**Kick-off: rotating demolition grapple for mini excavators**

Our customer is a demolition contractor with its own fleet of mini excavators of up to 2 t. It strips buildings from inside, then sorts the rubble with the same machine. It needs a hydraulic grapple with two jaws that turns endlessly on the arm. It repairs its own attachments, so its fitters must be able to grease everything on site, and replace bearings, bushes and seals with parts from any dealer.

**Work**
- Payload 500 kg.
- Clear opening of at least 600 mm, closing fully.
- At least 5 kN of closing force at the tips, anywhere in the travel. Shut within 1 s on 15 l/min.
- Slewing torque 520 N m at stall, and 25 rpm.
- Both jaws must close evenly, wherever the load lies.
- Drivers will catch one jaw on a wall or beam and keep closing. That must not break anything.
- A torn hose must not drop the load.

**Limits**
- 100 kg at most, since every kilogram comes off what the arm can lift.
- 850 mm at most from the bracket down to the tips, at any jaw position.
- 360 mm at most across the jaws, to work in trenches and doorways.
- Rubble, dust, rain and wash-down all year.

**Interfaces, as on the carriers**
- Bracket with a 90 mm spigot, up to 3 mm long, and six M12 screws on a 125 mm circle.
- Two double-acting circuits, 220 bar, 15 to 20 l/min, ending in four G3/8 connections. No electrical supply.

**Making it**
We expect 300 a year. This is a middle-priced product: it must outlast a hire-grade tool, but it has to sell against plain grapples. We are an attachment shop that welds plate and machines its own hydraulics. Our press brake can't close a deep U, and our grinders do flats and rounds only, no free profiles.

# The design

**1. The load that sizes the grapple is one jaw caught on a wall**

Normal gripping needs 5 kN at each tip. If one tip meets a fixed object, whatever keeps the jaws in step brings it the other jaw's torque as well. With the cylinder chosen below that makes 15.4 kN sideways at one tip, about 0.6 m below the rotator's lower bearing: 9.2 kN m. The payload is only 4.9 kN, straight down. So the shaft, bearings and foot are sized for prying, not for lifting.

**2. One cylinder between the jaws, and links to keep them in step**

Two cylinders, one per jaw, would each need hoses and a holding valve, and would still need something to synchronise them. One cylinder lies across the frame and pushes the two jaw levers apart, which closes the tips.

- *Lever.* The eyes stand 47.5 mm from the pivots. A 90 mm lever would need 143 mm of stroke. With this cylinder's 196 mm of dead length it would be 339 mm long when retracted, and only 254 mm is free between such eyes. The short lever needs 75 mm of stroke; 79 mm is provided.
- *Bore.* 60 mm at 220 bar pushes 62 kN. The effective lever is shortest with the jaws shut: 62.2 kN × 39.6 / 392 mm = 6.3 kN at the tips. A 50 mm bore would give 4.4 kN there, below target.
- *Links.* Two straight links run from the base pin above the left pivot to a pin below the right one. They carry only the difference between the jaws' loads, up to 76 kN together, and hold the jaws within half a degree of each other.

**3. Turning without end, with oil passing through**

A worm or gear drive would put teeth in the path of every knock. A vane motor drives the shaft directly.

- *Two-lobed cam.* With a single lobe, oil would push the rotor sideways with up to 22 N/mm² × 95 × 56 mm = 117 kN. Two opposite lobes cancel that.
- *Eight vanes at 45°.* The cam's lands span 52° and its crests 46.5°, so a vane always seals on each. Six vanes at 60° would leave gaps.
- *Torque.* Cam ring, rotor and vanes are 56 mm tall. 258 cm³ a turn at 220 bar gives 258 × 22 / 2π = 903 N m before friction, and an estimated 728 N m at stall.
- *Jaw oil.* It enters the head, crosses two galleries parted by three rotary seals, and runs down two bores in the shaft to the foot.

**4. Shaft and bearings for 9.2 kN m**

Shaft and foot are one piece of 42CrMo4 at 40 HRC. At the 60 mm bearing seat the bending stress is 9.2 kN m / 21,200 mm³ = 434 MPa. The octagon that drives the rotor is weaker, at an estimated 540 MPa. The rotor floats on that octagon with 0.15 mm of play and runs 0.4 mm clear of the cam's lands, so a shaft that bows by an estimated 0.25 mm doesn't press it into the cam.

Two taper roller bearings, 32010 and 32012, stand back to back with about 141 mm between load centres. That gives 65 kN on the upper (88 static) and 81 kN on the lower (122 static).

Four M16 screws on a 136 mm square hold the foot. Prying puts 15.4 kN × 0.539 m = 8.3 kN m there, about 27 kN in each of the two far screws.

**5. Frame and jaws from plate**

The frame is a saddle 203 mm wide and 195 mm deep. Our brake can't close that U, so it is two bent sides of 10 mm S355, butt-welded along the top. A 16 mm plate beneath the seam takes the M16 threads.

Each jaw is built round a 63.5 mm cross tube. Lever lugs wrap it by 230° or more for long welds. Ribs just outside the frame carry the 30 mm pivot pins. The shell is 6 mm S355, since it mostly carries rubble; cheeks, ribs, lugs and cutting edges are wear steel. The 13 mm cutting edge is butt-welded to the shell, so a worn one can be cut off and replaced.

**6. Oil stays in the cylinder when a hose tears**

A double load-holding valve sits on the cylinder itself, joined by steel pipes. Two DN6 hoses run from the foot to it. They loop outside the frame because the barrel moves 38 mm and the hose needs a 40 mm bend radius. The loops are the most exposed part of the grapple; both are replaced through the frame's open ends. They still need a guard, which isn't in the model.

**7. Making it at 300 a year**

- *Plate parts:* laser cut, bent or rolled where needed, welded in jigs. Wear steel is preheated. Pivot and lug bores are finished in line after welding.
- *Shaft:* forged, turned, milled, hardened, ground. From solid it would start as a 170 × 170 × 210 mm block of 48 kg. The die asks for 3° of draft on the foot.
- *Head and bearing housing:* ductile iron, turned, milled and cross-drilled.
- *Cam ring, rotor, vanes:* machined, hardened and ground. The cam's crests and the vane tips are lapped, since our wheels can't follow them.
- *Cylinder:* turned and milled parts, welded; barrel honed after its port boss is on; rod chromed.
- *Pins:* 42CrMo4, turned, hardened, ground and plated. One laser-cut keeper fits all five.
- *Bought:* bearings, shaft nut, bushes, seals, valves, fittings, hoses, nipples and screws, mostly to DIN or ISO sizes.

**8. Assembly**

1. Fit plugs, valves, seals and bearing cups to head and housing. Load the rotor with springs and vanes under a band, lay it in the housing, and lower the cam ring over it.
2. Close the motor with eight M10 screws. Lower it over the shaft, which already carries the dirt seal and the lower bearing's cone. Fit the upper cone, set the nut, and screw in the cap.
3. Pin cylinder and links to the left jaw, pass them through the frame, and pin that jaw.
4. Pin the right jaw, the links and the rod eye. Fit keepers, nuts and circlips.
5. Fit the holding valve, bolt on the rotator, connect hoses, grease and bleed.

In service there are ten grease nipples. Each pin comes out after one M8 keeper screw and, on four of the five, a nut or circlip. The base pin doesn't clear the frame with the jaws open, so they are shut first.

**9. Check against the brief**

- *Payload 500 kg:* met when the load lies in the shut jaws, where it tries to open each with 2.45 kN × 0.148 m = 0.36 kN m against 2.46. Missed for a smooth slab pinched by the tips: its weight also pulls the jaws open, which at a friction of 0.3 leaves 2.46 / (0.392 + 0.3 × 0.148) = 5.6 kN at each tip. They hold 2 × 5.6 × 0.3 = 3.4 kN, about 345 kg. So the cutting edges need teeth, which must mesh so that the jaws still close fully. 500 kg takes a friction of 0.46, which pull tests on wet slabs must show with a margin for jolts. The teeth's shape and pitch, and where the meshed jaws then stop, have still to be worked out.
- *Opening 600 mm, closing fully:* met, about 670 mm; the cutting edges meet with 3.6 mm of stroke left.
- *Closing force 5 kN:* to be tested. By calculation 6.3 kN shut and 7.7 kN open, before friction; pins at 0.15 and seals at 5% would leave about 5.3 kN shut.
- *Shut in 1 s:* met by calculation, 75.4 mm at 88 mm/s = 0.86 s.
- *Torque 520 N m:* to be tested. With cam ring, rotor and vanes 40 mm tall, 520 would be the mean, with estimated dips to 415 at the worst vane positions. At 56 mm the dips are 415 × 56 / 40 = 581, which leaves a tenth in hand for my estimate. That costs 16 mm of height, about 1.4 kg, and 6.4 instead of 4.6 l/min at 25 rpm.
- *25 rpm:* to be tested. It takes 6.4 l/min plus leakage, through a 1.8 mm restrictor at each motor port, and torque falls to about 490 N m at that speed.
- *Even closing:* met, within half a degree plus the play of the bushes.
- *One jaw caught:* to be tested. At 220 bar the shaft sees 540 MPa of about 1,100 at yield and the foot screws 27 kN of 130 at proof load, but the upper bearing's static rating is only 1.3 times its load. The bracket's six M12 screws see 15.4 kN × 0.756 m = 11.6 kN m, about 34 kN in the farthest, so the customer must confirm grade 10.9. With the left jaw caught, cylinder and links push its lever the same way, and its pivot carries about 150 kN, or 83 N/mm² on average over its two bronze bushes. That bends its pin to 75 kN × 26 mm / 2,650 mm³ = 736 MPa, so the pins need the shaft's 40 HRC, with about 1,100 at yield. Fatigue of pins, lugs, frame, welds and the shaft's 1.5 mm fillet is still to be worked out. If the carrier pries until the holding valve gives at 280 bar, the tip sees 19.6 kN and that bearing 83 kN, close to its static rating. That is the whole weight of a 2 t carrier, but it leaves nothing for jolts: the upper bearing must grow or the valve be set lower. I will also inspect the races after trials.
- *Torn hose:* to be tested; the valve is built for it.
- *Mass 100 kg:* to be weighed. The aim is 90 kg; my sum is 94 kg, without oil, hoses, weld metal and paint. Those, the teeth and the hose guard have 6 kg left, and must be added up.
- *Height 850 mm:* met, 781 mm as the tips pass their lowest point.
- *Width 360 mm:* met, 310 mm over the cutting edges and 318 mm with the nipples at the pivot pins' back ends.
- *Bracket and ports:* met for the six M12 on 125 mm and the four G3/8. The recess is drawn at the spigot's own 90 × 3 mm, so its tolerances must still be set to leave clearance. The four G3/8 ports carry adapters for 24° cone fittings, which come out if the carrier's hoses screw straight in.
- *Repair and greasing on site:* met for pins, bronze bushes and hoses. The rotator must come off the bracket before its cap and nut can be reached. Its bearings are standard; whether dealers stock the rotary seals and grooved link bushes has yet to be asked.
- *Dust, wash-down and life:* not shown. Rod and rotator are sealed, but the pins' bushes have only grease; wear trials must show whether they need seals to outlast a hire-grade tool.
- *Price:* not costed.

The rotator has no brake and relies on the carrier's valve to hold it. The brief promises no port reliefs to let it give, and a jaw caught at its corner turns the rotator with up to 15.4 kN × 0.155 m = 2.4 kN m, over two and a half times what 220 bar balances in the motor. So the head has a relief cartridge of its own, which joins the motor's two sides in either direction at 230 bar. The rotator then gives at 258 × 23 / 2π = 944 N m before friction.

I have yet to put the teeth and the hose guard into the model that follows, and I won't release it without them.

design.py (build123d, millimetres) builds the pieces and their assembly, and ends with product, the parts list, where each made piece names the folder of its shop programs. Its other words: bodies: what moves as one, the first standing still; joins: how the copies of a body hold; joints: a tree, each at 0 in the pose drawn; flexible: thin and springy; stops: copies that meet at the end of a range; loops: pins that close a linkage; followers: pushed along until they touch; springs: their two ends; cables: drawn only; order: each copy with the way it comes from, and how far; show: about six seconds of the product at work; stands: false if it is held, hung or bolted down; mounted: what a wall, door or bench holds; part_of: the larger machine; digs: goes into the ground; carries: the load of its use; yearly: how many are made in a year; spec: the ratings, loads, sizes and flows of such a product; drives: what moves each axis; tools: tool points with their payload. Part 1 of 3:

FILE: design.py
"""Rotating sorting and demolition grapple for mini excavators: vane rotator, frame, two jaws, one cylinder and its links."""
from math import acos, asin, atan2, cos, degrees, hypot, radians, sin, sqrt, tan

from build123d import *


LEFT, RIGHT = -1, 1
SIDES = (LEFT, RIGHT)
FRONT, BACK = -1, 1
PLATE_6, PLATE_8, PLATE_10, PLATE_13, PLATE_16, PLATE_19 = 6.35, 7.94, 9.53, 12.7, 15.88, 19.05  # stock plate for 6, 8, 10, 12, 15 and 20 mm
SLIP = 0.2  # between a cut hole and what is welded into it
PLAY = 0.5  # side play of jaws, eyes and links
RUN = 0.06  # a pin is this much under its bush
BUSH_FIT = 0.04  # a bush is sold this much over its seat
BAR = 220  # working pressure


def polar(r, angle, centre=(0, 0)):
    return centre[0] + r * cos(radians(angle)), centre[1] + r * sin(radians(angle))


def downward(x, y, z):
    return Plane((x, y, z), z_dir=(0, 0, 1))


def upward(x, y, z):
    return Plane((x, y, z), z_dir=(0, 0, -1))


def radial(r, angle, z):
    return Plane((*polar(r, angle), z), x_dir=(0, 0, 1), z_dir=(*polar(1, angle), 0))


# Threads: major diameter, pitch, tap drill
M5, M8, M10, M12, M16 = (5, 0.8, 4.2), (8, 1.25, 6.8), (10, 1.5, 8.5), (12, 1.75, 10.2), (16, 2, 14)
M8_FINE, M12_FINE, G14, G38 = (8, 1, 7), (12, 1.5, 10.5), (13.157, 1.337, 11.8), (16.662, 1.337, 15.478)
FINE = 1.5  # pitch of the turned fine threads
RELIEF_W, RELIEF_DEPTH = 3, 1.15


def tapped(thread, length, depth):
    return dict(d=thread[2], depth=depth, tap=thread[0], pitch=thread[1], tap_depth=length)


def drilled(d, depth, flat=False):
    return dict(d=d, depth=depth, flat=flat)


# Jaws, measured from the right pivot
PIVOT_X, PIVOT_Z = 149, 394
OPEN_ANGLE, SHUT_ANGLE = 7, 40.5
JAW_RANGES = {LEFT: (-6.8, SHUT_ANGLE), RIGHT: (-7.25, 40.55)}  # as the links share the stroke between the jaws
JAW_W = 304
TUBE_AT, TUBE_D, TUBE_BORE, TUBE_END_D, TUBE_PROUD = (69, 4), 63.5, 38.1, 52, 3
SHELL_AT, SHELL_R, SHELL_TOP, SHELL_END = (-98, -144), 326, 36.5, -28
EDGE_W, EDGE_LAND, EDGE_BEVEL, EDGE_PROUD = 108, 3, 30, 3
NOSE_R = 40
STIFFENER_W, STIFFENER_AT = 31, 34.5  # flat bar inside the shell's top edge, and its angle on the shell
CHEEK_BENDS = [((123, -323), 170), ((173, -193), 330), ((165, -38), 85)]  # corners of the inner edge, with their radii
CHEEK_TIP = 8, 3  # distance from the cutting edge, width
CHEEK_HOLES, CHEEK_HOLE_D = [(187, -53), (197, -187), (149, -308)], 9  # for bolt-on side plates
RIB_KNEE, RIB_KNEE_R, RIB_FOOT = (165, -39), 70, 4
SCALLOP_AT, SCALLOP_R = (-5, 63), 32  # lets the base pin pass
COLLAR_R, COLLAR_TAIL_R = 29, 13
LEVER, LEVER_ANGLE, LUG_R = 47.5, 97, 26
LINK_LEVER, LINK_LEVER_ANGLE, LINK_R = 44.4, 255, 22  # keeps the jaws in step within half a degree
LUG_HEEL, LINK_LUG_HEEL, LUG_BAND_R, LUG_RELIEF_R = 310, 345, 43, 19  # the lugs wrap the cross tube underneath, for a long weld
LUG_TOE, LINK_LUG_TOE = polar(TUBE_D / 2 + 3, 80, TUBE_AT), polar(LUG_BAND_R, 110, TUBE_AT)  # where they end on top of it
LINK_W, LINK_T = 26, PLATE_19
LEVER_AT, LINK_AT = polar(LEVER, LEVER_ANGLE), polar(LINK_LEVER, LINK_LEVER_ANGLE)
EYE_X, EYE_Z = PIVOT_X + LEVER_AT[0], PIVOT_Z + LEVER_AT[1]
LINK_X, LINK_Z = PIVOT_X + LINK_AT[0], PIVOT_Z + LINK_AT[1]
LINK_L = hypot(LINK_X + EYE_X, LINK_Z - EYE_Z)
LINK_SLOPE = degrees(atan2(LINK_Z - EYE_Z, LINK_X + EYE_X))

# Frame
FRAME_TOP, FRAME_W, FRAME_L, FRAME_T, FRAME_BEND_R = 539, 203, 170, PLATE_10, 12
EAR_R, EAR_TOP_ANGLE = 34, 92  # behind the jaws' ribs
BELLY_Z, BELLY_L, BELLY_PROUD, BELLY_SLOT = 344, 152, 4, 28
FRAME_OPENING = 122
TOP_PLATE, TOP_PLATE_BEVEL = (168, FRAME_W - 2 * (FRAME_T + 0.3)), FRAME_BEND_R  # welded to both legs across a gap that takes up the bends' error; the bevels clear the bends
GUSSET = 22, 70, 5  # width, height, nose
BOSS_D, BOSS_SPIGOT_D, BOSS_PROUD = 50, 44, 1
PIVOT_D, PIVOT_BUSH_D, PIVOT_BUSH_L = 30, 36, 30  # ISO 4379 bush
PIVOT_SHIM = 30.2, 42, 2  # DIN 988, picked from 0.5 to 3.5 to take up the two weldments' error in width
PIN_D, BUSH_D, EYE_BUSH_L, LINK_BUSH_L = 25, 30, 20, 20  # ISO 4379 sizes

# Places across the grab
CYLINDER_Y, EYE_W, EYE_R = -24, 42, 24
RIB_Y = FRAME_W / 2 + BOSS_PROUD + PLAY + PIVOT_SHIM[2]
COLLAR_Y = RIB_Y + PLATE_8
KEEPER_Y = COLLAR_Y + PLATE_10
CHEEK_Y = JAW_W / 2 - PLATE_8
LUG_T = PLATE_13
MIDDLE_LUG_Y = CYLINDER_Y + EYE_W / 2 + PLAY
THRUST_WASHER = 25, 44, 4  # keeps the front link off the barrel
WASHER_Y = MIDDLE_LUG_Y + LUG_T
LINK_LUG_Y = WASHER_Y + THRUST_WASHER[2] + LINK_BUSH_L + 2 * PLAY
LUG_YS = (CYLINDER_Y - EYE_W / 2 - PLAY - LUG_T, MIDDLE_LUG_Y, LINK_LUG_Y)
LINK_YS = [y + PLAY + LINK_BUSH_L / 2 for y in (WASHER_Y + THRUST_WASHER[2], LINK_LUG_Y + LUG_T)]  # their middles
LINK_END_Y = LINK_YS[1] + LINK_BUSH_L / 2 + PLAY

# Pins and their forked keepers
KEEPER_R, KEEPER_TAIL_R, KEEPER_ARM, KEEPER_HOLE_D = 25, 11, 38, 9
PIVOT_KEEPER_ANGLE, LUG_KEEPER_ANGLE = -42, -6
LINK_KEEPER_ANGLE = 10
PIN_FLATS, PIN_HEAD, PIN_SLOT = 21, 11.5, (-0.15, PLATE_6 + 0.15)  # the slots for the fork
WASHER_T, KEEPER_WASHER = 3, (8.4, 13, 0.8)
PIN_RECESS = drilled(18, 5, flat=True)  # takes a grease gun's coupler
PIVOT_GRIP, PIVOT_STUD = 2 * KEEPER_Y + PLAY, (20, 2.5, 30)  # thread, pitch, length
BASE_GRIP, LINK_GRIP = (LINK_END_Y - y for y in LUG_YS[:2])
ROD_GRIP = LUG_YS[1] + LUG_T - LUG_YS[0] + PLAY
SHIM_RING, CIRCLIP, CIRCLIP_GROOVE, CIRCLIP_END = (25, 35, 1), (23.9, 31, 1.2), 1.3, 5  # DIN 988 and DIN 471 for 25 mm
BASE_END, LINK_END = (-grip - SHIM_RING[2] - CIRCLIP_END for grip in (BASE_GRIP, LINK_GRIP))
PIVOT_BUSH_Y = FRAME_W / 2 + BOSS_PROUD - PIVOT_BUSH_L / 2
GREASE_ZS = [-KEEPER_Y + PIVOT_BUSH_Y, -KEEPER_Y - PIVOT_BUSH_Y]
PIVOT_END = -PIVOT_GRIP - PIVOT_STUD[2]
NIPPLE_SEAT = PIN_HEAD - PIN_RECESS["depth"]
# Each end of a pivot pin greases one bush
GREASE_WAYS = [tapped(M8_FINE, 8, NIPPLE_SEAT - GREASE_ZS[0] + 3), tapped(M8_FINE, 8, GREASE_ZS[1] - PIVOT_END + 3)]
GREASE_OUTLETS = [(radial(PIVOT_D / 2, 0, z), drilled(4, PIVOT_D / 2)) for z in GREASE_ZS]
# The base pin greases both links from its back end, the link pin from its head
BASE_GREASE_ZS, LINK_GREASE_ZS = ([face - y for y in LINK_YS] for face in LUG_YS[:2])
BASE_GREASE_WAY, LINK_GREASE_WAY = tapped(M8_FINE, 8, BASE_GREASE_ZS[0] - BASE_END + 3), tapped(M8_FINE, 8, NIPPLE_SEAT - LINK_GREASE_ZS[1] + 1)
BASE_GREASE_OUTLETS, LINK_GREASE_OUTLETS = ([(radial(PIN_D / 2, 90, z), drilled(3, PIN_D / 2)) for z in zs] for zs in (BASE_GREASE_ZS, LINK_GREASE_ZS))

# Cylinder, measured from the base eye
BORE, ROD_D, STROKE, BARREL_D = 60, 30, 79, 72  # 3.6 of the stroke is left when the cutting edges meet
BASE_L, BASE_NECK, BASE_PORT = 56, 19, 39
END_T, END_SPIGOT, SEAM_BEVEL = 10, 3, 5  # the end's seam is welded through the wall, with the spigot as its backing
PISTON_L, GLAND_L, GLAND_NOSE, GLAND_FLANGE = 33, 36, (54, 10), 8
GLAND_THREAD, GLAND_THREAD_L = 64, 14
BARREL_L = END_SPIGOT + PISTON_L + STROKE + GLAND_L
BARREL_AT = BASE_L + END_T
GLAND_AT = BARREL_AT + BARREL_L - GLAND_L
RETRACT = round(2 * (LEVER_AT[0] - polar(LEVER, LEVER_ANGLE + OPEN_ANGLE)[0]), 1)
EXTEND = round(2 * (polar(LEVER, LEVER_ANGLE - SHUT_ANGLE)[0] - LEVER_AT[0]), 1)
PISTON_AT = BARREL_AT + END_SPIGOT + RETRACT
ROD_SEAT, ROD_GROUND = 19, ROD_D - 0.1  # ground under size for its chrome and its play
ROD_L = 2 * EYE_X - ROD_SEAT - PISTON_AT
PISTON_THREAD, PISTON_THREAD_L, PISTON_SPIGOT = 20, 23, 21
PORT_BOSS_D, PORT_BOSS_H, ROD_PORT_SEAT = 24, 14, 33.5
OIL_WAY, CROSS_WAY = 6.8, 6
ROD_PORT = GLAND_AT + GLAND_NOSE[1] / 2
ROD_BUSH = 30, 34, 20
# Grooves: diameter at the root, from, to
PISTON_SEAL_GROOVE, GUIDE_RING_GROOVE = (49, 23, 27.2), (57, 5, 14.7)
ROD_O_GROOVE, GLAND_O_GROOVE = (18, 27, 29.7), (55.4, 12.5, 16.5)
ROD_SEAL_GROOVE, WIPER_GROOVE, WIPER_MOUTH = (38, 26, 32.3), (38, 37, 41), 36
PISTON_THREAD_RELIEF = (PISTON_THREAD - 2 * RELIEF_DEPTH, PISTON_THREAD_L - 2, PISTON_THREAD_L + 1)
GLAND_RELIEF = (GLAND_THREAD - 2 * RELIEF_DEPTH, GLAND_L - RELIEF_W, GLAND_L)
BARREL_RELIEF = (GLAND_THREAD + 0.4, BARREL_L - GLAND_THREAD_L - RELIEF_W, BARREL_L - GLAND_THREAD_L)
PISTON_LOCK_Z, PISTON_LOCK_L = 10, 12  # the set screw lies on the base side of both seals
SPANNER_HOLE = drilled(5, 5)
PISTON_DRILLINGS = [(radial(GUIDE_RING_GROOVE[0] / 2, 0, PISTON_LOCK_Z), tapped(M5, 20.5, 23))] + [(upward(0, s * 20, 0), SPANNER_HOLE) for s in SIDES]
GLAND_DRILLINGS = [(downward(0, s * 28, GLAND_L + GLAND_FLANGE), SPANNER_HOLE) for s in SIDES]
BARREL_DRILLINGS = [(radial(BARREL_D / 2, 0, ROD_PORT - BARREL_AT), h) for h in (drilled(PORT_BOSS_D + 0.5, BARREL_D / 2 - ROD_PORT_SEAT, flat=True), drilled(OIL_WAY, 10))]
EYE_NIPPLE = (radial(EYE_R, 90, 0), tapped(M8_FINE, 13, 15))
ROD_SOCKET = (radial(EYE_R, 0, 0), drilled(ROD_D, EYE_R - ROD_SEAT, flat=True))
BASE_EYE_DRILLINGS = [(radial(BASE_L, 0, 0), drilled(OIL_WAY, BASE_L - BASE_PORT + 3)), (Plane((BASE_PORT, EYE_R, 0), z_dir=(0, 1, 0)), drilled(CROSS_WAY, EYE_R)), EYE_NIPPLE]

# Rotator
ROTATOR_TOP, ROTATOR_D, HEAD_H, RING_D, RING_H = 756, 154, 71, 125, 56
RIM, RING_PLAY = 6, 0.03  # a rim on each cover centres the cam ring and keeps it round under pressure
HOUSING_FLANGE, HOUSING_H = 15, 44
NECK_D, NECK_H = 101, 6
SHOULDER_D, SHOULDER_H = 118, 9  # stiffens the housing between the screw heads
HEAD_Z = ROTATOR_TOP - HEAD_H
RING_Z = HEAD_Z - RING_H
HEAD_TURN = -112.5  # the middle of the four ports
RECESS_D, RECESS_DEPTH = 90, 3  # locates the carrier bracket
MOUNT_PCD, MOUNT_ANGLES = 125, range(0, 360, 60)  # six M12 for the carrier bracket
BODY_PCD, BODY_ANGLES, BODY_HOLE_D = 138, range(0, 360, 45), 10.5
PORT_Z, PORT_R, MOTOR_PORTS, SWIVEL_PORTS = 46, 75, (-45, 45), (-15, 15)  # ISO 1179 ports G3/8
NAME_PLATE = 34, 24, 1.9  # angle, height, thickness
# Balanced vane motor of 258 cm3 a turn: eight vanes, so that one always seals on each land and each crest of the cam
LAND_R, CAM_R, CAM_BLEND_R, CAM_LAND = 48, 56, 23, 26
CAM_GAP, SIDE_GAP = 0.4, 0.02  # the rotor floats on the shaft: ground with the ring, it finds its own place between the covers
ROTOR_D, ROTOR_H = 2 * (LAND_R - CAM_GAP), RING_H - 2 * SIDE_GAP
VANE_ANGLES = range(0, 360, 45)
SLOT_W, SLOT_ROOT, ROOT_HOLE_D, VANE_L, VANE_T, VANE_HEEL = 5, 30.2, 7, 16.5, 4.95, 2.5
ROOT_HOLE_R = SLOT_ROOT + ROOT_HOLE_D / 2  # each slot ends in a drilled hole, which leaves no notch in the rotor
SPRING_ZS, SPRING_D, SPRING_WIRE, SPRING_COILS, SPRING_FREE = (-14, 14), 2.9, 0.3, 33, 29.5
SPRING_SEAT, SEAT_D, SEAT_FILLET, VANE_POCKET = SLOT_ROOT - 0.1, 4.763, 0.762, drilled(3.2, 13, flat=True)
POCKET_R, POCKET_W, POCKET_DEPTH, POCKET_AT, POCKET_HALF = 50.5, 5.556, 3, 45, 17.5
POCKET_ANGLES = [base + s * POCKET_AT for base in (0, 180) for s in SIDES]
GALLERY_R, GALLERY_W, GALLERY_DEPTH, GALLERY_SPAN, HEAD_GALLERY, HOUSING_GALLERY = 58.5, 2.381, 4, 150, 60, 150  # each cover joins two opposite pockets
ROOT_GROOVE_R, ROOT_GROOVE_DEPTH = 33.3, 1.5  # holds the higher of the two port pressures under every vane
CHECK_R, CHECK_ANGLES, CHECK_Z, CHECK_L = 35, (150, 210), 15, 7  # one check valve from each port feeds it
BODY_O_SEAT_D, BODY_O_DEPTH = 119.6, 1.5
DOWEL_D, DOWEL_L, DOWEL_DEPTH, DOWEL_FIT, DOWEL_PLAY, DOWEL_X = 6, 16, 8, 0.02, 0.2, 55  # one in each cover only clocks the ring
# Shaft, bearings and swivel
UPPER_BEARING, LOWER_BEARING = (50, 80, 20, 15.5), (60, 95, 23, 17.5)  # 32010 X and 32012 X: bore, outside, width, cup width
CUP_FIT, CONE_FIT = 0.04, 0.02  # interference of the bearing seats
CUP_SHOULDER, CAGE_ROOM, CAGE_PROUD, CONE_FILLET = 4, 4, 2.5, 1.5
UPPER_CUP_R, LOWER_CUP_R = ((bearing[1] - CUP_FIT) / 2 for bearing in (UPPER_BEARING, LOWER_BEARING))
UPPER_CONE_R, LOWER_CONE_R = ((bearing[0] + CONE_FIT) / 2 for bearing in (UPPER_BEARING, LOWER_BEARING))
SWIVEL_JOURNAL, SEAL_JOURNAL, BORE_PLAY = UPPER_BEARING[0], 55, 0.4
HEAD_BORE, HOUSING_BORE = SWIVEL_JOURNAL + BORE_PLAY, SEAL_JOURNAL + BORE_PLAY
DRIVE_D, DRIVE_FLATS, DRIVE_PLAY, DRIVE_FILLET, DRIVE_RUN_OUT = 54, 50.4, 0.15, 2.286, 2  # the octagon that drives the rotor
UPPER_SEAT, LOWER_SEAT, SHAFT_NUT = 32, 13, (70, 11)
ROTARY_SEAL, SWIVEL_SEAL_ZS, SHAFT_SEAL_Z = (7, 3.2), (4, 14, 24), -4.8  # groove over the journal, width
TAB_WASHER, TAB_W, TAB_R, TAB_SLOT_W = (50.2, 61, 1.25), 6, 22.4, 6.35  # MB 10, and its keyway in the thread
SWIVEL_D, SWIVEL_ZS, SWIVEL_W, SWIVEL_FEED_R, SWIVEL_WAY = 55, (9, 19), 3, 51, 4.2
DIRT_SEAL = 80, LOWER_BEARING[1], 7
CAP_THREAD, CAP_H, CAP_ROOM, CAP_DISH = 84, 12, (75, 9), (44, 1)
RECESS_Z = HEAD_H - RECESS_DEPTH
CAP_Z = RECESS_Z - CAP_H
NIPPLE_ANGLE, VENT_ANGLE, VENT_Z = 202.5, 157.5, 52
# The shaft's foot
FOOT_BOLT, FOOT_LOBE_R, FOOT_WAIST, FOOT_T, FOOT_H, FOOT_HOLE_D = 68, 17, 64, 26, 44, 17.5
FOOT_SCALLOP, FOOT_FILLET, FOOT_DRAFT, OUTLET_Z = (35, 44), 5, 3, 24
FOOT_SEAT = drilled(34, 2, flat=True)  # spot face under each washer
FOOT_BOLTS = [(a * FOOT_BOLT, b * FOOT_BOLT) for a in SIDES for b in SIDES]
FLANGE_WASHER, OIL_X = (17, 30.7, 3.4), 10  # wedge-lock washers
OUTLET_X = FOOT_WAIST - 3  # ISO 1179 ports G1/4
# Heights on the shaft, from under its foot
MOTOR_Z = RING_Z - FRAME_TOP
COLLAR_TOP = MOTOR_Z - LOWER_SEAT - LOWER_BEARING[2]
DRIVE_Z = MOTOR_Z - DRIVE_RUN_OUT
NUT_Z = MOTOR_Z + RING_H + UPPER_SEAT + UPPER_BEARING[2]
SHAFT_L = NUT_Z + TAB_WASHER[2] + SHAFT_NUT[1]
SHAFT_RELIEF = (UPPER_BEARING[0] - 2 * RELIEF_DEPTH, NUT_Z - RELIEF_W, NUT_Z)
HEAD_GROOVES = [(d, z - w / 2, z + w / 2) for d, zs, w in ((SWIVEL_JOURNAL + ROTARY_SEAL[0], SWIVEL_SEAL_ZS, ROTARY_SEAL[1]), (SWIVEL_D, SWIVEL_ZS, SWIVEL_W)) for z in zs]
CAP_RELIEF = (CAP_THREAD + 0.4, CAP_Z, CAP_Z + RELIEF_W)
HOUSING_GROOVE = (SEAL_JOURNAL + ROTARY_SEAL[0], SHAFT_SEAL_Z - ROTARY_SEAL[1] / 2, SHAFT_SEAL_Z + ROTARY_SEAL[1] / 2)


def side_way(angle, z, d, to_r):
    """A way drilled in from the rotator's outside, with a thread for a plug or a nipple at its mouth."""
    return [(radial(ROTATOR_D / 2, angle, z), hole) for hole in (tapped(M8_FINE, 10, 13), drilled(d, ROTATOR_D / 2 - to_r))]


# Threads and oil ways of the rotator
BODY_THREAD, MOUNT_THREAD, DOWEL_HOLE = tapped(M10, 20, 24), tapped(M12, 16, 20), drilled(DOWEL_D - DOWEL_FIT, DOWEL_DEPTH + 1)
MOTOR_FEED, FEED_MOUTH = tapped(M8, POCKET_DEPTH + 11, PORT_Z + 4), drilled(8.5, 1, flat=True)
SWIVEL_FEEDS = [(downward(*polar(SWIVEL_FEED_R, a), HEAD_H), tapped(M8_FINE, 11, HEAD_H - z + 1)) for a, z in zip(SWIVEL_PORTS, SWIVEL_ZS)]
PORT_FACE, PORT_THREAD = drilled(25, ROTATOR_D / 2 - PORT_R, flat=True), tapped(G38, 13, 17)
PORT_WAYS = {a: drilled(CROSS_WAY, PORT_R - r - 1) for angles, r in ((MOTOR_PORTS, POCKET_R), (SWIVEL_PORTS, SWIVEL_FEED_R)) for a in angles}
PORT_DRILLINGS = [(radial(r, a, PORT_Z), h) for a, way in PORT_WAYS.items() for r, h in ((ROTATOR_D / 2, PORT_FACE), (PORT_R, PORT_THREAD), (PORT_R, way))]
GALLERY_FEEDS = [hole for a, z in zip(SWIVEL_PORTS, SWIVEL_ZS) for hole in side_way(a, z, SWIVEL_WAY, SWIVEL_D / 2 - 0.5)]
CHECK_SEAT, CHECK_FEED = tapped(M8_FINE, 11, CHECK_Z + 2), drilled(SWIVEL_WAY, CHECK_Z + 2)
CHECK_WAYS = [hole for a in CHECK_ANGLES for hole in side_way(a, CHECK_Z, SWIVEL_WAY, CHECK_R + 1)]
# The overload valve lies between a pocket of one motor port and the gallery of the other, and lets the rotator give when a jaw is caught at its corner
OVERLOAD_THREAD, OVERLOAD_NOSE_D, OVERLOAD_ANGLE, OVERLOAD_Z = (19.05, 1.588, 17.5), 12.7, 118, 18  # 3/4-16 UNF
OVERLOAD_CAVITY = [(ROTATOR_D / 2, drilled(28, ROTATOR_D / 2 - PORT_R, flat=True)), (PORT_R, dict(tapped(OVERLOAD_THREAD, 13, 18), flat=True)), (PORT_R, drilled(OVERLOAD_NOSE_D, 28))]
OVERLOAD_WAYS = [(radial(r, OVERLOAD_ANGLE, OVERLOAD_Z), h) for r, h in OVERLOAD_CAVITY] + [(upward(*polar(r, OVERLOAD_ANGLE), 0), drilled(d, OVERLOAD_Z)) for r, d in ((GALLERY_R, 2.2), (POCKET_R, SWIVEL_WAY))]
# Grease enters behind each bearing. It leaves, with whatever the rotary seals weep, by the head's relief valve and past the dirt seal's outward lip
HEAD_NIPPLE = side_way(NIPPLE_ANGLE, UPPER_SEAT - CAGE_ROOM + 0.5, SWIVEL_WAY, UPPER_CUP_R - CUP_SHOULDER - 1)
HEAD_VENT = side_way(VENT_ANGLE, VENT_Z, SWIVEL_WAY, UPPER_CUP_R - 1)
HOUSING_NIPPLE = side_way(NIPPLE_ANGLE, CAGE_ROOM - LOWER_SEAT - 0.5, 3, LOWER_CUP_R - CUP_SHOULDER - 1)
OIL_BORE = tapped(M12_FINE, 13, SHAFT_L / 2 + 1)  # drilled from both ends
OIL_MOUTHS = [*[upward(s * OIL_X, 0, 0) for s in SIDES], *[downward(s * OIL_X, 0, SHAFT_L) for s in SIDES]]
SHAFT_CROSS_DRILLINGS = [(radial(SWIVEL_JOURNAL / 2, a, MOTOR_Z + RING_H + z), drilled(SWIVEL_WAY, SWIVEL_JOURNAL / 2 - OIL_X)) for a, z in zip((0, 180), SWIVEL_ZS)]
OUTLET_FACE, OUTLET_THREAD, OUTLET_WAY = drilled(22, 5, flat=True), tapped(G14, 13, 17), drilled(OIL_WAY, OUTLET_X - OIL_X)
FOOT_OUTLETS = [(radial(r, a, OUTLET_Z), h) for a in (0, 180) for r, h in ((OUTLET_X + OUTLET_FACE["depth"], OUTLET_FACE), (OUTLET_X, OUTLET_THREAD), (OUTLET_X, OUTLET_WAY))]

# Fittings and hoses
SEAL_T, ADAPTER_HEX_H, HOSE_D, FERRULE = 1.5, 8, 14, (17, 34)
BANJO_H, BANJO_D, HOSE_END_L = 14, 22, 63
# Load-holding valve, measured from the base port's banjo: its block lies over the barrel, on a steel pipe to each port
VALVE_XS, VALVE_Y, VALVE_W, VALVE_H, VALVE_PORT_Y, VALVE_PORT_Z, VALVE_PIPE_D = (76, 122), -25, 78, 27, 52, 13, 10  # both ports lie at the front, which gives the hoses their bend
BANJO_SEATS = (0, 0, 0), (ROD_PORT - BASE_PORT, 0, ROD_PORT_SEAT - EYE_R)
VALVE_PORTS = [Plane((x, FRONT * VALVE_PORT_Y, VALVE_PORT_Z), x_dir=(0, 0, 1), z_dir=(s, 0, 0)) for s, x in zip(SIDES, VALVE_XS)]


class Drilling(BasePartObject):
    """A drilled hole that runs down from its place, with the drill's point unless it is flat, and its thread at the major diameter."""

    def __init__(self, d, depth, flat=False, tap=None, tap_depth=0, pitch=None):
        point = 0 if flat else d / 2 / tan(radians(59))
        mouth = [(tap / 2, 0), (tap / 2, -tap_depth), (d / 2, -tap_depth)] if tap else [(d / 2, 0)]
        outline = Wire.make_polygon([(r, 0, z) for r, z in [(0, 0), *mouth, (d / 2, -depth), (0, -depth - point)]])
        super().__init__(Solid.revolve(Face(outline), 360, Axis.Z), mode=Mode.SUBTRACT)


def drill_all(drillings):
    for place, hole in drillings:
        with Locations(place):
            Drilling(**hole)


def chamfered(corners):
    """The (r, z) points of a turned section; a third number on a corner is its chamfer."""
    points = []
    for k, corner in enumerate(corners):
        here = Vector(*corner[:2])
        if len(corner) == 2:
            points.append(corner)
        else:
            for other in (corners[k - 1], corners[(k + 1) % len(corners)]):
                p = here + (Vector(*other[:2]) - here).normalized() * corner[2]
                points.append((p.X, p.Y))
    return points


def section(corners):
    with BuildSketch(Plane.XZ) as sketch:
        Polygon(*chamfered(corners), align=None)
    return sketch.sketch


def groove(root, start, end, mouth):
    """The section of a groove from its root diameter out, or in, to the diameter at its mouth."""
    return section([(root / 2, start), (mouth / 2, start), (mouth / 2, end), (root / 2, end)])


def sleeve(bore, outside, length, edge=0.5):
    return [(bore / 2, 0, edge), (outside / 2, 0, edge), (outside / 2, length, edge), (bore / 2, length, edge)]


def tangent_point(point, centre, r, hand):
    """Where a line from a point touches a circle, on one hand of it."""
    dx, dy = point[0] - centre[0], point[1] - centre[1]
    return polar(r, degrees(atan2(dy, dx) + hand * acos(r / hypot(dx, dy))), centre)


def teardrop(a, ra, b, rb):
    """Two circles and the tangents between them."""
    way, spread = degrees(atan2(b[1] - a[1], b[0] - a[0])), degrees(acos((ra - rb) / hypot(b[0] - a[0], b[1] - a[1])))
    with BuildSketch() as sketch:
        with BuildLine():
            ThreePointArc(polar(ra, way + spread, a), polar(-ra, way, a), polar(ra, way - spread, a))
            Line(polar(ra, way - spread, a), polar(rb, way - spread, b))
            ThreePointArc(polar(rb, way - spread, b), polar(rb, way, b), polar(rb, way + spread, b))
            Line(polar(rb, way + spread, b), polar(ra, way + spread, a))
        make_face()
    return sketch.sketch


def arc_slot(r, start, end, width):
    with BuildSketch() as sketch:
        SlotArc(Edge.make_three_point_arc(polar(r, start), polar(r, (start + end) / 2), polar(r, end)), width)
    return sketch.sketch


def nearest(vertices, point):
    return vertices.sort_by_distance((*point, 0))[0]


# ---------------------------------------------------------------- jaws

EDGE_OUT = SHELL_R + (PLATE_13 - PLATE_6) / 2  # the cutting edge is butt-welded to the middle of the shell
BEVEL_L = (PLATE_13 - EDGE_LAND) / tan(radians(EDGE_BEVEL))


def on_edge(from_tip, inward):
    """A point of the cutting edge's section, from its tip and its outer face."""
    return polar(EDGE_W - from_tip, SHELL_END - 90, polar(EDGE_OUT - inward, SHELL_END, SHELL_AT))


def make_cheek():
    top, heel = polar(SHELL_R, SHELL_TOP, SHELL_AT), polar(SHELL_R, SHELL_END, SHELL_AT)
    on_bevel = EDGE_LAND + CHEEK_TIP[0] * tan(radians(EDGE_BEVEL))
    under, over = tangent_point(CHEEK_BENDS[-1][0], TUBE_AT, NOSE_R, -1), tangent_point(top, TUBE_AT, NOSE_R, 1)
    with BuildPart() as cheek:
        with BuildSketch() as outline:
            with BuildLine():
                ThreePointArc(top, polar(SHELL_R, 0, SHELL_AT), heel)
                Polyline(heel, on_edge(EDGE_W, PLATE_13), on_edge(BEVEL_L, PLATE_13), on_edge(CHEEK_TIP[0], on_bevel), on_edge(CHEEK_TIP[0], on_bevel + CHEEK_TIP[1]), *[p for p, r in CHEEK_BENDS], under)
                ThreePointArc(under, polar(NOSE_R, 180, TUBE_AT), over)
                Line(over, top)
            make_face()
            for corner, r in CHEEK_BENDS:
                fillet(nearest(outline.vertices(), corner), r)
            with Locations(TUBE_AT):
                Circle((TUBE_END_D + SLIP) / 2, mode=Mode.SUBTRACT)
            with Locations(*CHEEK_HOLES):
                Circle(CHEEK_HOLE_D / 2, mode=Mode.SUBTRACT)
        extrude(amount=PLATE_8)
    return cheek.part


def make_shell():
    with BuildPart() as shell:
        with BuildSketch(Plane.XZ):
            with Locations((SHELL_R - PLATE_6 / 2, CHEEK_Y)):
                Rectangle(PLATE_6, 2 * CHEEK_Y)
        revolve(revolution_arc=SHELL_TOP - SHELL_END)
    return shell.part


def make_shell_stiffener():
    with BuildPart() as bar:
        with BuildSketch():
            Rectangle(STIFFENER_W, 2 * RIB_Y - SLIP, align=(Align.MAX, Align.CENTER))
        extrude(amount=PLATE_6)
    return bar.part


def make_cutting_edge():
    """The tip lies along y at x = 0; the outer face is z = 0."""
    with BuildPart() as edge:
        with BuildSketch(Plane.XZ):
            Polygon((0, 0), (EDGE_W, 0), (EDGE_W, PLATE_13), (BEVEL_L, PLATE_13), (0, EDGE_LAND), align=None)
        extrude(amount=JAW_W / 2 + EDGE_PROUD, both=True)
    return edge.part


TUBE_L = JAW_W + 2 * TUBE_PROUD
TUBE_SECTION = [(TUBE_BORE / 2, 0, 1), (TUBE_END_D / 2, 0, 2), (TUBE_END_D / 2, TUBE_PROUD + PLATE_8), (TUBE_D / 2, TUBE_PROUD + PLATE_8, 1),
                (TUBE_D / 2, TUBE_L - TUBE_PROUD - PLATE_8, 1), (TUBE_END_D / 2, TUBE_L - TUBE_PROUD - PLATE_8), (TUBE_END_D / 2, TUBE_L, 2), (TUBE_BORE / 2, TUBE_L, 1)]


def make_cross_tube():
    with BuildPart() as tube:
        revolve(section(TUBE_SECTION))
    return tube.part


def make_rib():
    inner = SHELL_R - PLATE_6
    top, foot = polar(inner, SHELL_TOP, SHELL_AT), polar(inner, RIB_FOOT, SHELL_AT)
    under, over = tangent_point(RIB_KNEE, (0, 0), NOSE_R, -1), tangent_point(top, (0, 0), NOSE_R, 1)
    with BuildPart() as rib:
        with BuildSketch() as outline:
            with BuildLine():
                ThreePointArc(top, polar(inner, (SHELL_TOP + RIB_FOOT) / 2, SHELL_AT), foot)
                Polyline(foot, polar(inner - PLATE_8, RIB_FOOT, SHELL_AT), RIB_KNEE, under)
                ThreePointArc(under, (-NOSE_R, 0), over)
                Line(over, top)
            make_face()
            fillet(nearest(outline.vertices(), RIB_KNEE), RIB_KNEE_R)
            with Locations(SCALLOP_AT):
                Circle(SCALLOP_R, mode=Mode.SUBTRACT)
            with Locations(TUBE_AT):
                Circle((TUBE_D + SLIP) / 2, mode=Mode.SUBTRACT)
            Circle(PIVOT_D / 2, mode=Mode.SUBTRACT)
        extrude(amount=PLATE_8)
    return rib.part


COLLAR_SCREW, LUG_SCREW, LINK_SCREW = polar(KEEPER_ARM, PIVOT_KEEPER_ANGLE), polar(KEEPER_ARM, LUG_KEEPER_ANGLE, LEVER_AT), polar(KEEPER_ARM, LINK_KEEPER_ANGLE, LINK_AT)


def make_pin_collar():
    with BuildPart() as collar:
        extrude(teardrop((0, 0), COLLAR_R, COLLAR_SCREW, COLLAR_TAIL_R), PLATE_10)
        Hole(PIVOT_D / 2)
        with Locations(COLLAR_SCREW):
            Hole(M8[0] / 2)
    return collar.part


def lug(eyes, toe, heel):
    """A lever with one eye or two, (centre, radius) from the top down. It wraps the cross tube from its toe to its heel, and clears the pivot pin."""
    circles = [*eyes, (TUBE_AT, LUG_BAND_R)]
    start, end = tangent_point(toe, *eyes[0], 1), polar(LUG_BAND_R, heel, TUBE_AT)
    with BuildSketch() as sketch:
        with BuildLine():
            Polyline(end, TUBE_AT, toe, start)
            for (a, ra), (b, rb) in zip(circles, circles[1:]):
                normal = degrees(atan2(b[1] - a[1], b[0] - a[0]) - acos((ra - rb) / hypot(b[0] - a[0], b[1] - a[1])))
                RadiusArc(start, polar(ra, normal, a), -ra)
                start = polar(rb, normal, b)
                Line(polar(ra, normal, a), start)
            RadiusArc(start, end, -LUG_BAND_R)
        make_face()
        Circle(LUG_RELIEF_R, mode=Mode.SUBTRACT)
        with Locations(TUBE_AT):
            Circle((TUBE_D + SLIP) / 2, mode=Mode.SUBTRACT)
        with Locations(*[centre for centre, r in eyes]):
            Circle(PIN_D / 2, mode=Mode.SUBTRACT)
    return sketch.sketch


def make_cylinder_lug():
    with BuildPart() as lever:
        extrude(lug([(LEVER_AT, LUG_R)], LUG_TOE, LUG_HEEL), LUG_T)
    return lever.part


def make_keeper_lug():
    """The cylinder lug that carries the base pin's keeper."""
    with BuildPart() as lever:
        add(make_cylinder_lug())
        with Locations(LUG_SCREW):
            Hole(M8[0] / 2)
    return lever.part


def make_double_lug():
    """Carries the rod pin and the link pin, and the keepers of both."""
    with BuildPart() as lever:
        extrude(lug([(LEVER_AT, LUG_R), (LINK_AT, LINK_R)], LUG_TOE, LINK_LUG_HEEL), LUG_T)
        with Locations(LUG_SCREW, LINK_SCREW):
            Hole(M8[0] / 2)
    return lever.part


def make_link_lug():
    with BuildPart() as lever:
        extrude(lug([(LINK_AT, LINK_R)], LINK_LUG_TOE, LINK_LUG_HEEL), LUG_T)
    return lever.part


def make_link():
    """Straight, so that it clears both pivot pins whichever way round it is fitted."""
    with BuildPart() as link:
        with BuildSketch() as outline:
            Rectangle(LINK_L, LINK_W, align=(Align.MIN, Align.CENTER))
            with Locations((0, 0), (LINK_L, 0)):
                Circle(LINK_R)
            fillet([v for v in outline.vertices() if abs(abs(v.Y) - LINK_W / 2) < 0.01], LINK_W / 2)
            with Locations((0, 0), (LINK_L, 0)):
                Circle(BUSH_D / 2, mode=Mode.SUBTRACT)
        extrude(amount=LINK_T)
    return link.part


# ---------------------------------------------------------------- pins

def pin_section(d, grip, stud=None):
    """z = 0 is the face that the keeper lies on. A stud for a lock nut follows the shoulder."""
    r = (d - RUN) / 2
    if not stud:
        return [(0, -grip), (r, -grip, 1), (r, PIN_HEAD, 1), (0, PIN_HEAD)]
    return [(0, -grip - stud[2]), (stud[0] / 2, -grip - stud[2], 1.5), (stud[0] / 2, -grip), (r, -grip, 1), (r, PIN_HEAD, 1), (0, PIN_HEAD)]


def stud_relief(grip, stud):
    return stud[0] - 1.4 * stud[1], -grip - WASHER_T - 1.2 * stud[1], -grip - WASHER_T + 1


def keeper_slots():
    with BuildSketch(Plane.XY.offset(PIN_SLOT[0])) as slots:
        with GridLocations(0, PIN_FLATS + PIVOT_D, 1, 2):
            Rectangle(PIVOT_D, PIVOT_D)
    return slots.sketch


def make_pivot_pin():
    with BuildPart() as pin:
        revolve(section(pin_section(PIVOT_D, PIVOT_GRIP, PIVOT_STUD)))
        revolve(groove(*stud_relief(PIVOT_GRIP, PIVOT_STUD), PIVOT_STUD[0]), mode=Mode.SUBTRACT)
        extrude(keeper_slots(), PIN_SLOT[1] - PIN_SLOT[0], mode=Mode.SUBTRACT)
        drill_all([(downward(0, 0, PIN_HEAD), PIN_RECESS), (downward(0, 0, NIPPLE_SEAT), GREASE_WAYS[0]), (upward(0, 0, PIVOT_END), GREASE_WAYS[1]), *GREASE_OUTLETS])
    return pin.part


def circlip_groove(end):
    return CIRCLIP[0], end + CIRCLIP_END - CIRCLIP_GROOVE, end + CIRCLIP_END


def make_base_pin():
    with BuildPart() as pin:
        revolve(section(pin_section(PIN_D, -BASE_END)))
        revolve(groove(*circlip_groove(BASE_END), PIN_D), mode=Mode.SUBTRACT)
        extrude(keeper_slots(), PIN_SLOT[1] - PIN_SLOT[0], mode=Mode.SUBTRACT)
        drill_all([(downward(0, 0, PIN_HEAD), PIN_RECESS), (upward(0, 0, BASE_END), BASE_GREASE_WAY), *BASE_GREASE_OUTLETS])
    return pin.part


def make_rod_pin():
    with BuildPart() as pin:
        revolve(section(pin_section(PIN_D, ROD_GRIP)))
        extrude(keeper_slots(), PIN_SLOT[1] - PIN_SLOT[0], mode=Mode.SUBTRACT)
        drill_all([(downward(0, 0, PIN_HEAD), PIN_RECESS), (upward(0, 0, -ROD_GRIP), PIN_RECESS)])
    return pin.part


def make_link_pin():
    with BuildPart() as pin:
        revolve(section(pin_section(PIN_D, -LINK_END)))
        revolve(groove(*circlip_groove(LINK_END), PIN_D), mode=Mode.SUBTRACT)
        extrude(keeper_slots(), PIN_SLOT[1] - PIN_SLOT[0], mode=Mode.SUBTRACT)
        drill_all([(downward(0, 0, PIN_HEAD), PIN_RECESS), (downward(0, 0, NIPPLE_SEAT), LINK_GREASE_WAY), *LINK_GREASE_OUTLETS])
    return pin.part


def make_keeper():
    """The fork lies in the pin's two slots and holds it against turning and sliding."""
    half, throat, flare = (PIN_FLATS + 0.3) / 2, PIVOT_D / 2 + 0.5, -5
    with BuildPart() as keeper:
        with BuildSketch() as outline:
            add(teardrop((0, 0), KEEPER_R, (KEEPER_ARM, 0), KEEPER_TAIL_R))
            Polygon((throat, -half), (throat, half), (flare, half), (flare - KEEPER_R, half + KEEPER_R), (flare - KEEPER_R, -half - KEEPER_R), (flare, -half), align=None, mode=Mode.SUBTRACT)
            fillet([nearest(outline.vertices(), (throat, s * half)) for s in SIDES], 4)
            with Locations((KEEPER_ARM, 0)):
                Circle(KEEPER_HOLE_D / 2, mode=Mode.SUBTRACT)
        extrude(amount=PLATE_6)
    return keeper.part


# ---------------------------------------------------------------- frame

BEND_DEPTH = FRAME_BEND_R + FRAME_T


def frame_outline():
    """A side of the saddle, hanging from y = 0, its top face."""
    ear, belly = (PIVOT_X, PIVOT_Z - FRAME_TOP), BELLY_Z - FRAME_TOP
    notch, heel = BELLY_L / 2 + SLIP / 2, (BELLY_L / 2 + PLATE_8, belly + 1)
    over, under = polar(EAR_R, EAR_TOP_ANGLE, ear), tangent_point(heel, ear, EAR_R, 1)
    with BuildSketch() as side:
        with BuildLine():
            Polyline((0, 0), (FRAME_L / 2, 0), (FRAME_L / 2, -BEND_DEPTH), over)
            ThreePointArc(over, polar(EAR_R, 0, ear), under)
            Polyline(under, heel, (notch, heel[1]), (notch, belly + PLATE_8), (0, belly + PLATE_8), (0, 0))
        make_face()
        with Locations(ear):
            Circle((BOSS_SPIGOT_D + SLIP) / 2, mode=Mode.SUBTRACT)
        mirror(about=Plane.YZ)
    return side.sketch


def make_frame_side():
    # The saddle is two bent sides, butt-welded along its top under the foot: the brake can't close so deep a U
    reach = FRAME_TOP - BELLY_Z + BEND_DEPTH
    with BuildPart() as side:
        with BuildSketch(Plane.YZ):
            RectangleRounded(FRAME_W, 2 * reach, BEND_DEPTH, align=(Align.CENTER, Align.MAX))
            with Locations((0, -FRAME_T)):
                RectangleRounded(FRAME_W - 2 * FRAME_T, 2 * reach, FRAME_BEND_R, align=(Align.CENTER, Align.MAX), mode=Mode.SUBTRACT)
        extrude(amount=PIVOT_X + 2 * EAR_R, both=True)
        extrude(Plane.XZ * frame_outline(), FRAME_W, dir=(0, FRONT, 0), mode=Mode.INTERSECT)
        Hole(FRAME_OPENING / 2)
        with Locations(*FOOT_BOLTS):
            Hole(FOOT_HOLE_D / 2)
    return side.part


def make_top_plate():
    with BuildPart() as plate:
        with BuildSketch():
            Rectangle(*TOP_PLATE)
            Circle(FRAME_OPENING / 2, mode=Mode.SUBTRACT)
        extrude(amount=PLATE_16)
        chamfer(plate.edges().filter_by(Axis.X).group_by(Axis.Z)[-1], TOP_PLATE_BEVEL)
        with Locations(*FOOT_BOLTS):
            Hole(M16[0] / 2)
    return plate.part


def make_belly_plate():
    with BuildPart() as plate:
        with BuildSketch() as outline:
            Rectangle(BELLY_L, FRAME_W + 2 * BELLY_PROUD)
            fillet(outline.vertices(), 3)
            with Locations((BELLY_L / 2, LINK_LUG_Y + LUG_T / 2)):
                RectangleRounded(2 * BELLY_SLOT, LINK_YS[1] - LINK_YS[0] + LINK_T + 8, 5, mode=Mode.SUBTRACT)  # for the links
        extrude(amount=PLATE_8)
    return plate.part


def make_gusset():
    w, h, nose = GUSSET
    with BuildPart() as gusset:
        with BuildSketch():
            Polygon((nose, 0), (w, 0), (w, nose), (nose, h), (0, h), (0, nose), align=None)
        extrude(amount=PLATE_6)
    return gusset.part


BOSS_SECTION = [(PIVOT_BUSH_D / 2, 0, 0.5), (BOSS_SPIGOT_D / 2, 0, 0.5), (BOSS_SPIGOT_D / 2, BOSS_PROUD + FRAME_T), (BOSS_D / 2, BOSS_PROUD + FRAME_T), (BOSS_D / 2, PIVOT_BUSH_L, 1), (PIVOT_BUSH_D / 2, PIVOT_BUSH_L)]


def make_pivot_boss():
    with BuildPart() as boss:
        revolve(section(BOSS_SECTION))
    return boss.part


# ---------------------------------------------------------------- cylinder

def base_eye_outline():
    neck = (sqrt(EYE_R**2 - BASE_NECK**2), -BASE_NECK)  # clears the pivot pin when the jaws are shut
    with BuildSketch() as outline:
        with BuildLine():
            Polyline(neck, (BASE_L, -BASE_NECK), (BASE_L, EYE_R), (0, EYE_R))
            ThreePointArc((0, EYE_R), (-EYE_R, 0), neck)
        make_face()
        fillet(nearest(outline.vertices(), neck), 12)
    return outline.sketch


def make_base_eye():
    with BuildPart() as eye:
        extrude(base_eye_outline(), EYE_W / 2, both=True)
        Hole(BUSH_D / 2)
        chamfer(eye.edges().filter_by(GeomType.CIRCLE).filter_by(lambda e: abs(e.radius - BUSH_D / 2) < 0.01), 0.5)
        drill_all(BASE_EYE_DRILLINGS)
    return eye.part


END_SECTION = [(OIL_WAY / 2, 0), (BARREL_D / 2, 0, 1), (BARREL_D / 2, END_T, SEAM_BEVEL), (BORE / 2 - 0.05, END_T), (BORE / 2 - 0.05, END_T + END_SPIGOT, 0.5), (OIL_WAY / 2, END_T + END_SPIGOT)]


def make_barrel_end():
    with BuildPart() as end:
        revolve(section(END_SECTION))
    return end.part


BARREL_SECTION = [(BORE / 2, 0), (BARREL_D / 2, 0, SEAM_BEVEL), (BARREL_D / 2, BARREL_L, 0.5), (GLAND_THREAD / 2, BARREL_L), (GLAND_THREAD / 2, BARREL_RELIEF[1]),
                  (BORE / 2 + 0.7, BARREL_RELIEF[1]), (BORE / 2, BARREL_RELIEF[1] - 2)]


def make_barrel():
    with BuildPart() as barrel:
        revolve(section(BARREL_SECTION))
        revolve(groove(*BARREL_RELIEF, GLAND_THREAD), mode=Mode.SUBTRACT)
        drill_all(BARREL_DRILLINGS)
    return barrel.part


PORT_BOSS_SECTION = [(G14[0] / 2, 0), (PORT_BOSS_D / 2, 0, 0.5), (PORT_BOSS_D / 2, PORT_BOSS_H, 0.5), (G14[0] / 2, PORT_BOSS_H)]  # ISO 1179 port G1/4


def make_port_boss():
    with BuildPart() as boss:
        revolve(section(PORT_BOSS_SECTION))
    return boss.part


ROD_SECTION = [(0, 1), (PISTON_THREAD / 2, 1, 1), (PISTON_THREAD / 2, PISTON_THREAD_RELIEF[2]), (PISTON_SPIGOT / 2 - 0.02, PISTON_THREAD_RELIEF[2] + 1), (PISTON_SPIGOT / 2 - 0.02, PISTON_L),
               (ROD_GROUND / 2, PISTON_L, 0.7), (ROD_GROUND / 2, ROD_L, 1), (0, ROD_L)]


def make_piston_rod():
    with BuildPart() as rod:
        revolve(section(ROD_SECTION))
        revolve(groove(*PISTON_THREAD_RELIEF, PISTON_THREAD), mode=Mode.SUBTRACT)
        revolve(groove(*ROD_O_GROOVE, PISTON_SPIGOT), mode=Mode.SUBTRACT)
    return rod.part


ROD_EYE_SECTION = [(BUSH_D / 2, -EYE_W / 2, 0.5), (EYE_R, -EYE_W / 2, 1), (EYE_R, EYE_W / 2, 1), (BUSH_D / 2, EYE_W / 2, 0.5)]


def make_rod_eye():
    with BuildPart() as eye:
        revolve(section(ROD_EYE_SECTION))
        drill_all([ROD_SOCKET, EYE_NIPPLE])
    return eye.part


PISTON_D = BORE - 0.4
PISTON_SECTION = [(PISTON_THREAD / 2, 0), (PISTON_D / 2, 0, 1), (PISTON_D / 2, PISTON_L, 1), (PISTON_SPIGOT / 2, PISTON_L, 0.5), (PISTON_SPIGOT / 2, PISTON_THREAD_L), (PISTON_THREAD / 2, PISTON_THREAD_L)]


def make_piston():
    with BuildPart() as piston:
        revolve(section(PISTON_SECTION))
        for ring in (PISTON_SEAL_GROOVE, GUIDE_RING_GROOVE):
            revolve(groove(*ring, BORE), mode=Mode.SUBTRACT)
        drill_all(PISTON_DRILLINGS)
    return piston.part


GLAND_BORE, GLAND_LAND = ROD_D + 0.3, BORE - 0.06
GLAND_SECTION = [(ROD_BUSH[1] / 2, 0, 0.5), (GLAND_NOSE[0] / 2, 0, 1), (GLAND_NOSE[0] / 2, GLAND_NOSE[1]), (GLAND_LAND / 2, GLAND_NOSE[1], 0.5), (GLAND_LAND / 2, GLAND_L - GLAND_THREAD_L),
                 (GLAND_THREAD / 2, GLAND_L - GLAND_THREAD_L, 1), (GLAND_THREAD / 2, GLAND_L), (BARREL_D / 2, GLAND_L), (BARREL_D / 2, GLAND_L + GLAND_FLANGE, 1),
                 (WIPER_MOUTH / 2, GLAND_L + GLAND_FLANGE, 0.5), (WIPER_MOUTH / 2, WIPER_GROOVE[1]), (GLAND_BORE / 2, WIPER_GROOVE[1]), (GLAND_BORE / 2, ROD_BUSH[2]), (ROD_BUSH[1] / 2, ROD_BUSH[2])]


def make_gland():
    with BuildPart() as gland:
        revolve(section(GLAND_SECTION))
        revolve(groove(*GLAND_O_GROOVE, BORE), mode=Mode.SUBTRACT)
        revolve(groove(*GLAND_RELIEF, GLAND_THREAD), mode=Mode.SUBTRACT)
        for ring in (ROD_SEAL_GROOVE, WIPER_GROOVE):
            revolve(groove(*ring, ROD_D), mode=Mode.SUBTRACT)
        drill_all(GLAND_DRILLINGS)
    return gland.part


# ---------------------------------------------------------------- rotator

def side_face_ways(way, gallery_start):
    """A motor cover's face at z = 0: an inlet and an outlet for each lobe of the cam, the gallery, and the groove under the vanes."""
    with BuildSketch() as pockets:
        for a in POCKET_ANGLES:
            add(arc_slot(POCKET_R, a - POCKET_HALF, a + POCKET_HALF, POCKET_W))
    with BuildSketch() as gallery:
        add(arc_slot(GALLERY_R, gallery_start, gallery_start + GALLERY_SPAN, GALLERY_W))
        for a in (gallery_start, gallery_start + GALLERY_SPAN):
            with PolarLocations((GALLERY_R + POCKET_R) / 2, 1, a):
                SlotCenterToCenter(GALLERY_R - POCKET_R, GALLERY_W)
    with BuildPart() as room:
        extrude(pockets.sketch, POCKET_DEPTH, dir=(0, 0, way))
        extrude(gallery.sketch, GALLERY_DEPTH, dir=(0, 0, way))
        revolve(groove(2 * ROOT_GROOVE_R - POCKET_W, 0, way * ROOT_GROOVE_DEPTH, 2 * ROOT_GROOVE_R + POCKET_W))
    return room.part

HEAD_SECTION = [(HEAD_BORE / 2, 0, 0.5), (RING_D / 2, 0), (RING_D / 2, -RIM, 0.5), (ROTATOR_D / 2, -RIM, 2), (ROTATOR_D / 2, HEAD_H, 1),
                (RECESS_D / 2, HEAD_H, 0.5), (RECESS_D / 2, RECESS_Z), (CAP_THREAD / 2, RECESS_Z), (CAP_THREAD / 2, CAP_Z), (UPPER_CUP_R, CAP_Z, 0.5), (UPPER_CUP_R, UPPER_SEAT),
                (UPPER_CUP_R - CUP_SHOULDER, UPPER_SEAT), (UPPER_CUP_R - CUP_SHOULDER, UPPER_SEAT - CAGE_ROOM), (HEAD_BORE / 2, UPPER_SEAT - CAGE_ROOM, 0.3)]


def make_rotator_head():
    """The outer ports feed the motor's pockets; the inner ones feed the two swivel galleries."""
    with BuildPart() as head:
        revolve(section(HEAD_SECTION))
        for ring in HEAD_GROOVES:
            revolve(groove(*ring, SWIVEL_JOURNAL), mode=Mode.SUBTRACT)
        revolve(groove(*CAP_RELIEF, CAP_THREAD), mode=Mode.SUBTRACT)
        add(side_face_ways(1, HEAD_GALLERY), mode=Mode.SUBTRACT)
        drill_all([(upward(*polar(BODY_PCD / 2, a), -RIM), BODY_THREAD) for a in BODY_ANGLES] + [(upward(DOWEL_X, 0, 0), DOWEL_HOLE)])
        drill_all([(upward(*polar(POCKET_R, a), 0), hole) for a in MOTOR_PORTS for hole in (FEED_MOUTH, MOTOR_FEED)])
        drill_all([(upward(*polar(r, a), 0), hole) for a in CHECK_ANGLES for r, hole in ((CHECK_R, FEED_MOUTH), (CHECK_R, CHECK_SEAT), (POCKET_R, CHECK_FEED))])
        drill_all([(downward(*polar(MOUNT_PCD / 2, a), HEAD_H), MOUNT_THREAD) for a in MOUNT_ANGLES])
        drill_all(SWIVEL_FEEDS + PORT_DRILLINGS + GALLERY_FEEDS + CHECK_WAYS + OVERLOAD_WAYS + HEAD_NIPPLE + HEAD_VENT)
    return head.part


CAP_SECTION = [(CAP_ROOM[0] / 2, 0), (CAP_THREAD / 2 - RELIEF_DEPTH, 0), (CAP_THREAD / 2 - RELIEF_DEPTH, RELIEF_W), (CAP_THREAD / 2, RELIEF_W + RELIEF_DEPTH), (CAP_THREAD / 2, CAP_H, 1),
               (CAP_DISH[0] / 2, CAP_H), (CAP_DISH[0] / 2, CAP_H - CAP_DISH[1]), (0, CAP_H - CAP_DISH[1]), (0, CAP_ROOM[1]), (CAP_ROOM[0] / 2, CAP_ROOM[1])]
CAP_DRILLINGS = [(downward(s * 27, 0, CAP_H), drilled(5, 2, flat=True)) for s in SIDES]  # for a pin spanner


def make_head_cap():
    with BuildPart() as cap:
        revolve(section(CAP_SECTION))
        drill_all(CAP_DRILLINGS)
    return cap.part


def cam_blend(land):
    """The angle at which a crest begins, and the centre of the blend that leads to it."""
    crest = CAM_LAND + degrees(acos((land - CAM_BLEND_R) / (CAM_R - CAM_BLEND_R)))
    return crest, polar(CAM_R - CAM_BLEND_R, crest)


def cam_outline(land=LAND_R):
    """Two crests between two lands, each longer than the vanes' pitch; each ramp is a straight and a blend."""
    crest, blend = cam_blend(land)
    with BuildSketch() as cam:
        with BuildLine():
            CenterArc((0, 0), land, 0, CAM_LAND)
            Line(polar(land, CAM_LAND), polar(CAM_BLEND_R, CAM_LAND, blend))
            CenterArc(blend, CAM_BLEND_R, CAM_LAND, crest - CAM_LAND)
            CenterArc((0, 0), CAM_R, crest, 90 - crest)
            Polyline((0, CAM_R), (0, 0), (land, 0))
        make_face()
        mirror(about=Plane.YZ)
        mirror(about=Plane.XZ)
    return cam.sketch


def vane_reach(angle):
    return LAND_R if abs((angle - HEAD_TURN + 90) % 180 - 90) < CAM_LAND else CAM_R


RING_BORE, RING_R, RING_SHOULDER = 92, (RING_D - RING_PLAY) / 2, RING_H / 2 - BODY_O_DEPTH
RING_SECTION = [(RING_BORE / 2, -RING_H / 2), (BODY_O_SEAT_D / 2, -RING_H / 2), (BODY_O_SEAT_D / 2, -RING_SHOULDER), (RING_R, -RING_SHOULDER, 0.3),
                (RING_R, RING_SHOULDER, 0.3), (BODY_O_SEAT_D / 2, RING_SHOULDER), (BODY_O_SEAT_D / 2, RING_H / 2), (RING_BORE / 2, RING_H / 2)]


def make_cam_ring():
    """The cam's edges stay sharp: a lead-in would leak past the vanes' corners."""
    with BuildPart() as ring:
        revolve(section(RING_SECTION))
        extrude(cam_outline(), RING_H, both=True, mode=Mode.SUBTRACT)
        with Locations((DOWEL_X, 0)):
            Hole((DOWEL_D + DOWEL_PLAY) / 2)
    return ring.part


def make_name_plate():
    angle, height, t = NAME_PLATE
    with BuildPart() as plate:
        revolve(groove(RING_D, 0, height, RING_D + 2 * t), revolution_arc=angle)
    return plate.part


HOUSING_SECTION = [(LOWER_CUP_R, -HOUSING_H, 0.5), (NECK_D / 2, -HOUSING_H, 1), (NECK_D / 2, NECK_H - HOUSING_H), (SHOULDER_D / 2, -HOUSING_FLANGE - SHOULDER_H),
                   (SHOULDER_D / 2, -HOUSING_FLANGE), (ROTATOR_D / 2, -HOUSING_FLANGE, 0.5), (ROTATOR_D / 2, RIM, 2), (RING_D / 2, RIM, 0.5), (RING_D / 2, 0),
                   (HOUSING_BORE / 2, 0, 0.3), (HOUSING_BORE / 2, CAGE_ROOM - LOWER_SEAT, 0.5), (LOWER_CUP_R - CUP_SHOULDER, CAGE_ROOM - LOWER_SEAT),
                   (LOWER_CUP_R - CUP_SHOULDER, -LOWER_SEAT), (LOWER_CUP_R, -LOWER_SEAT)]
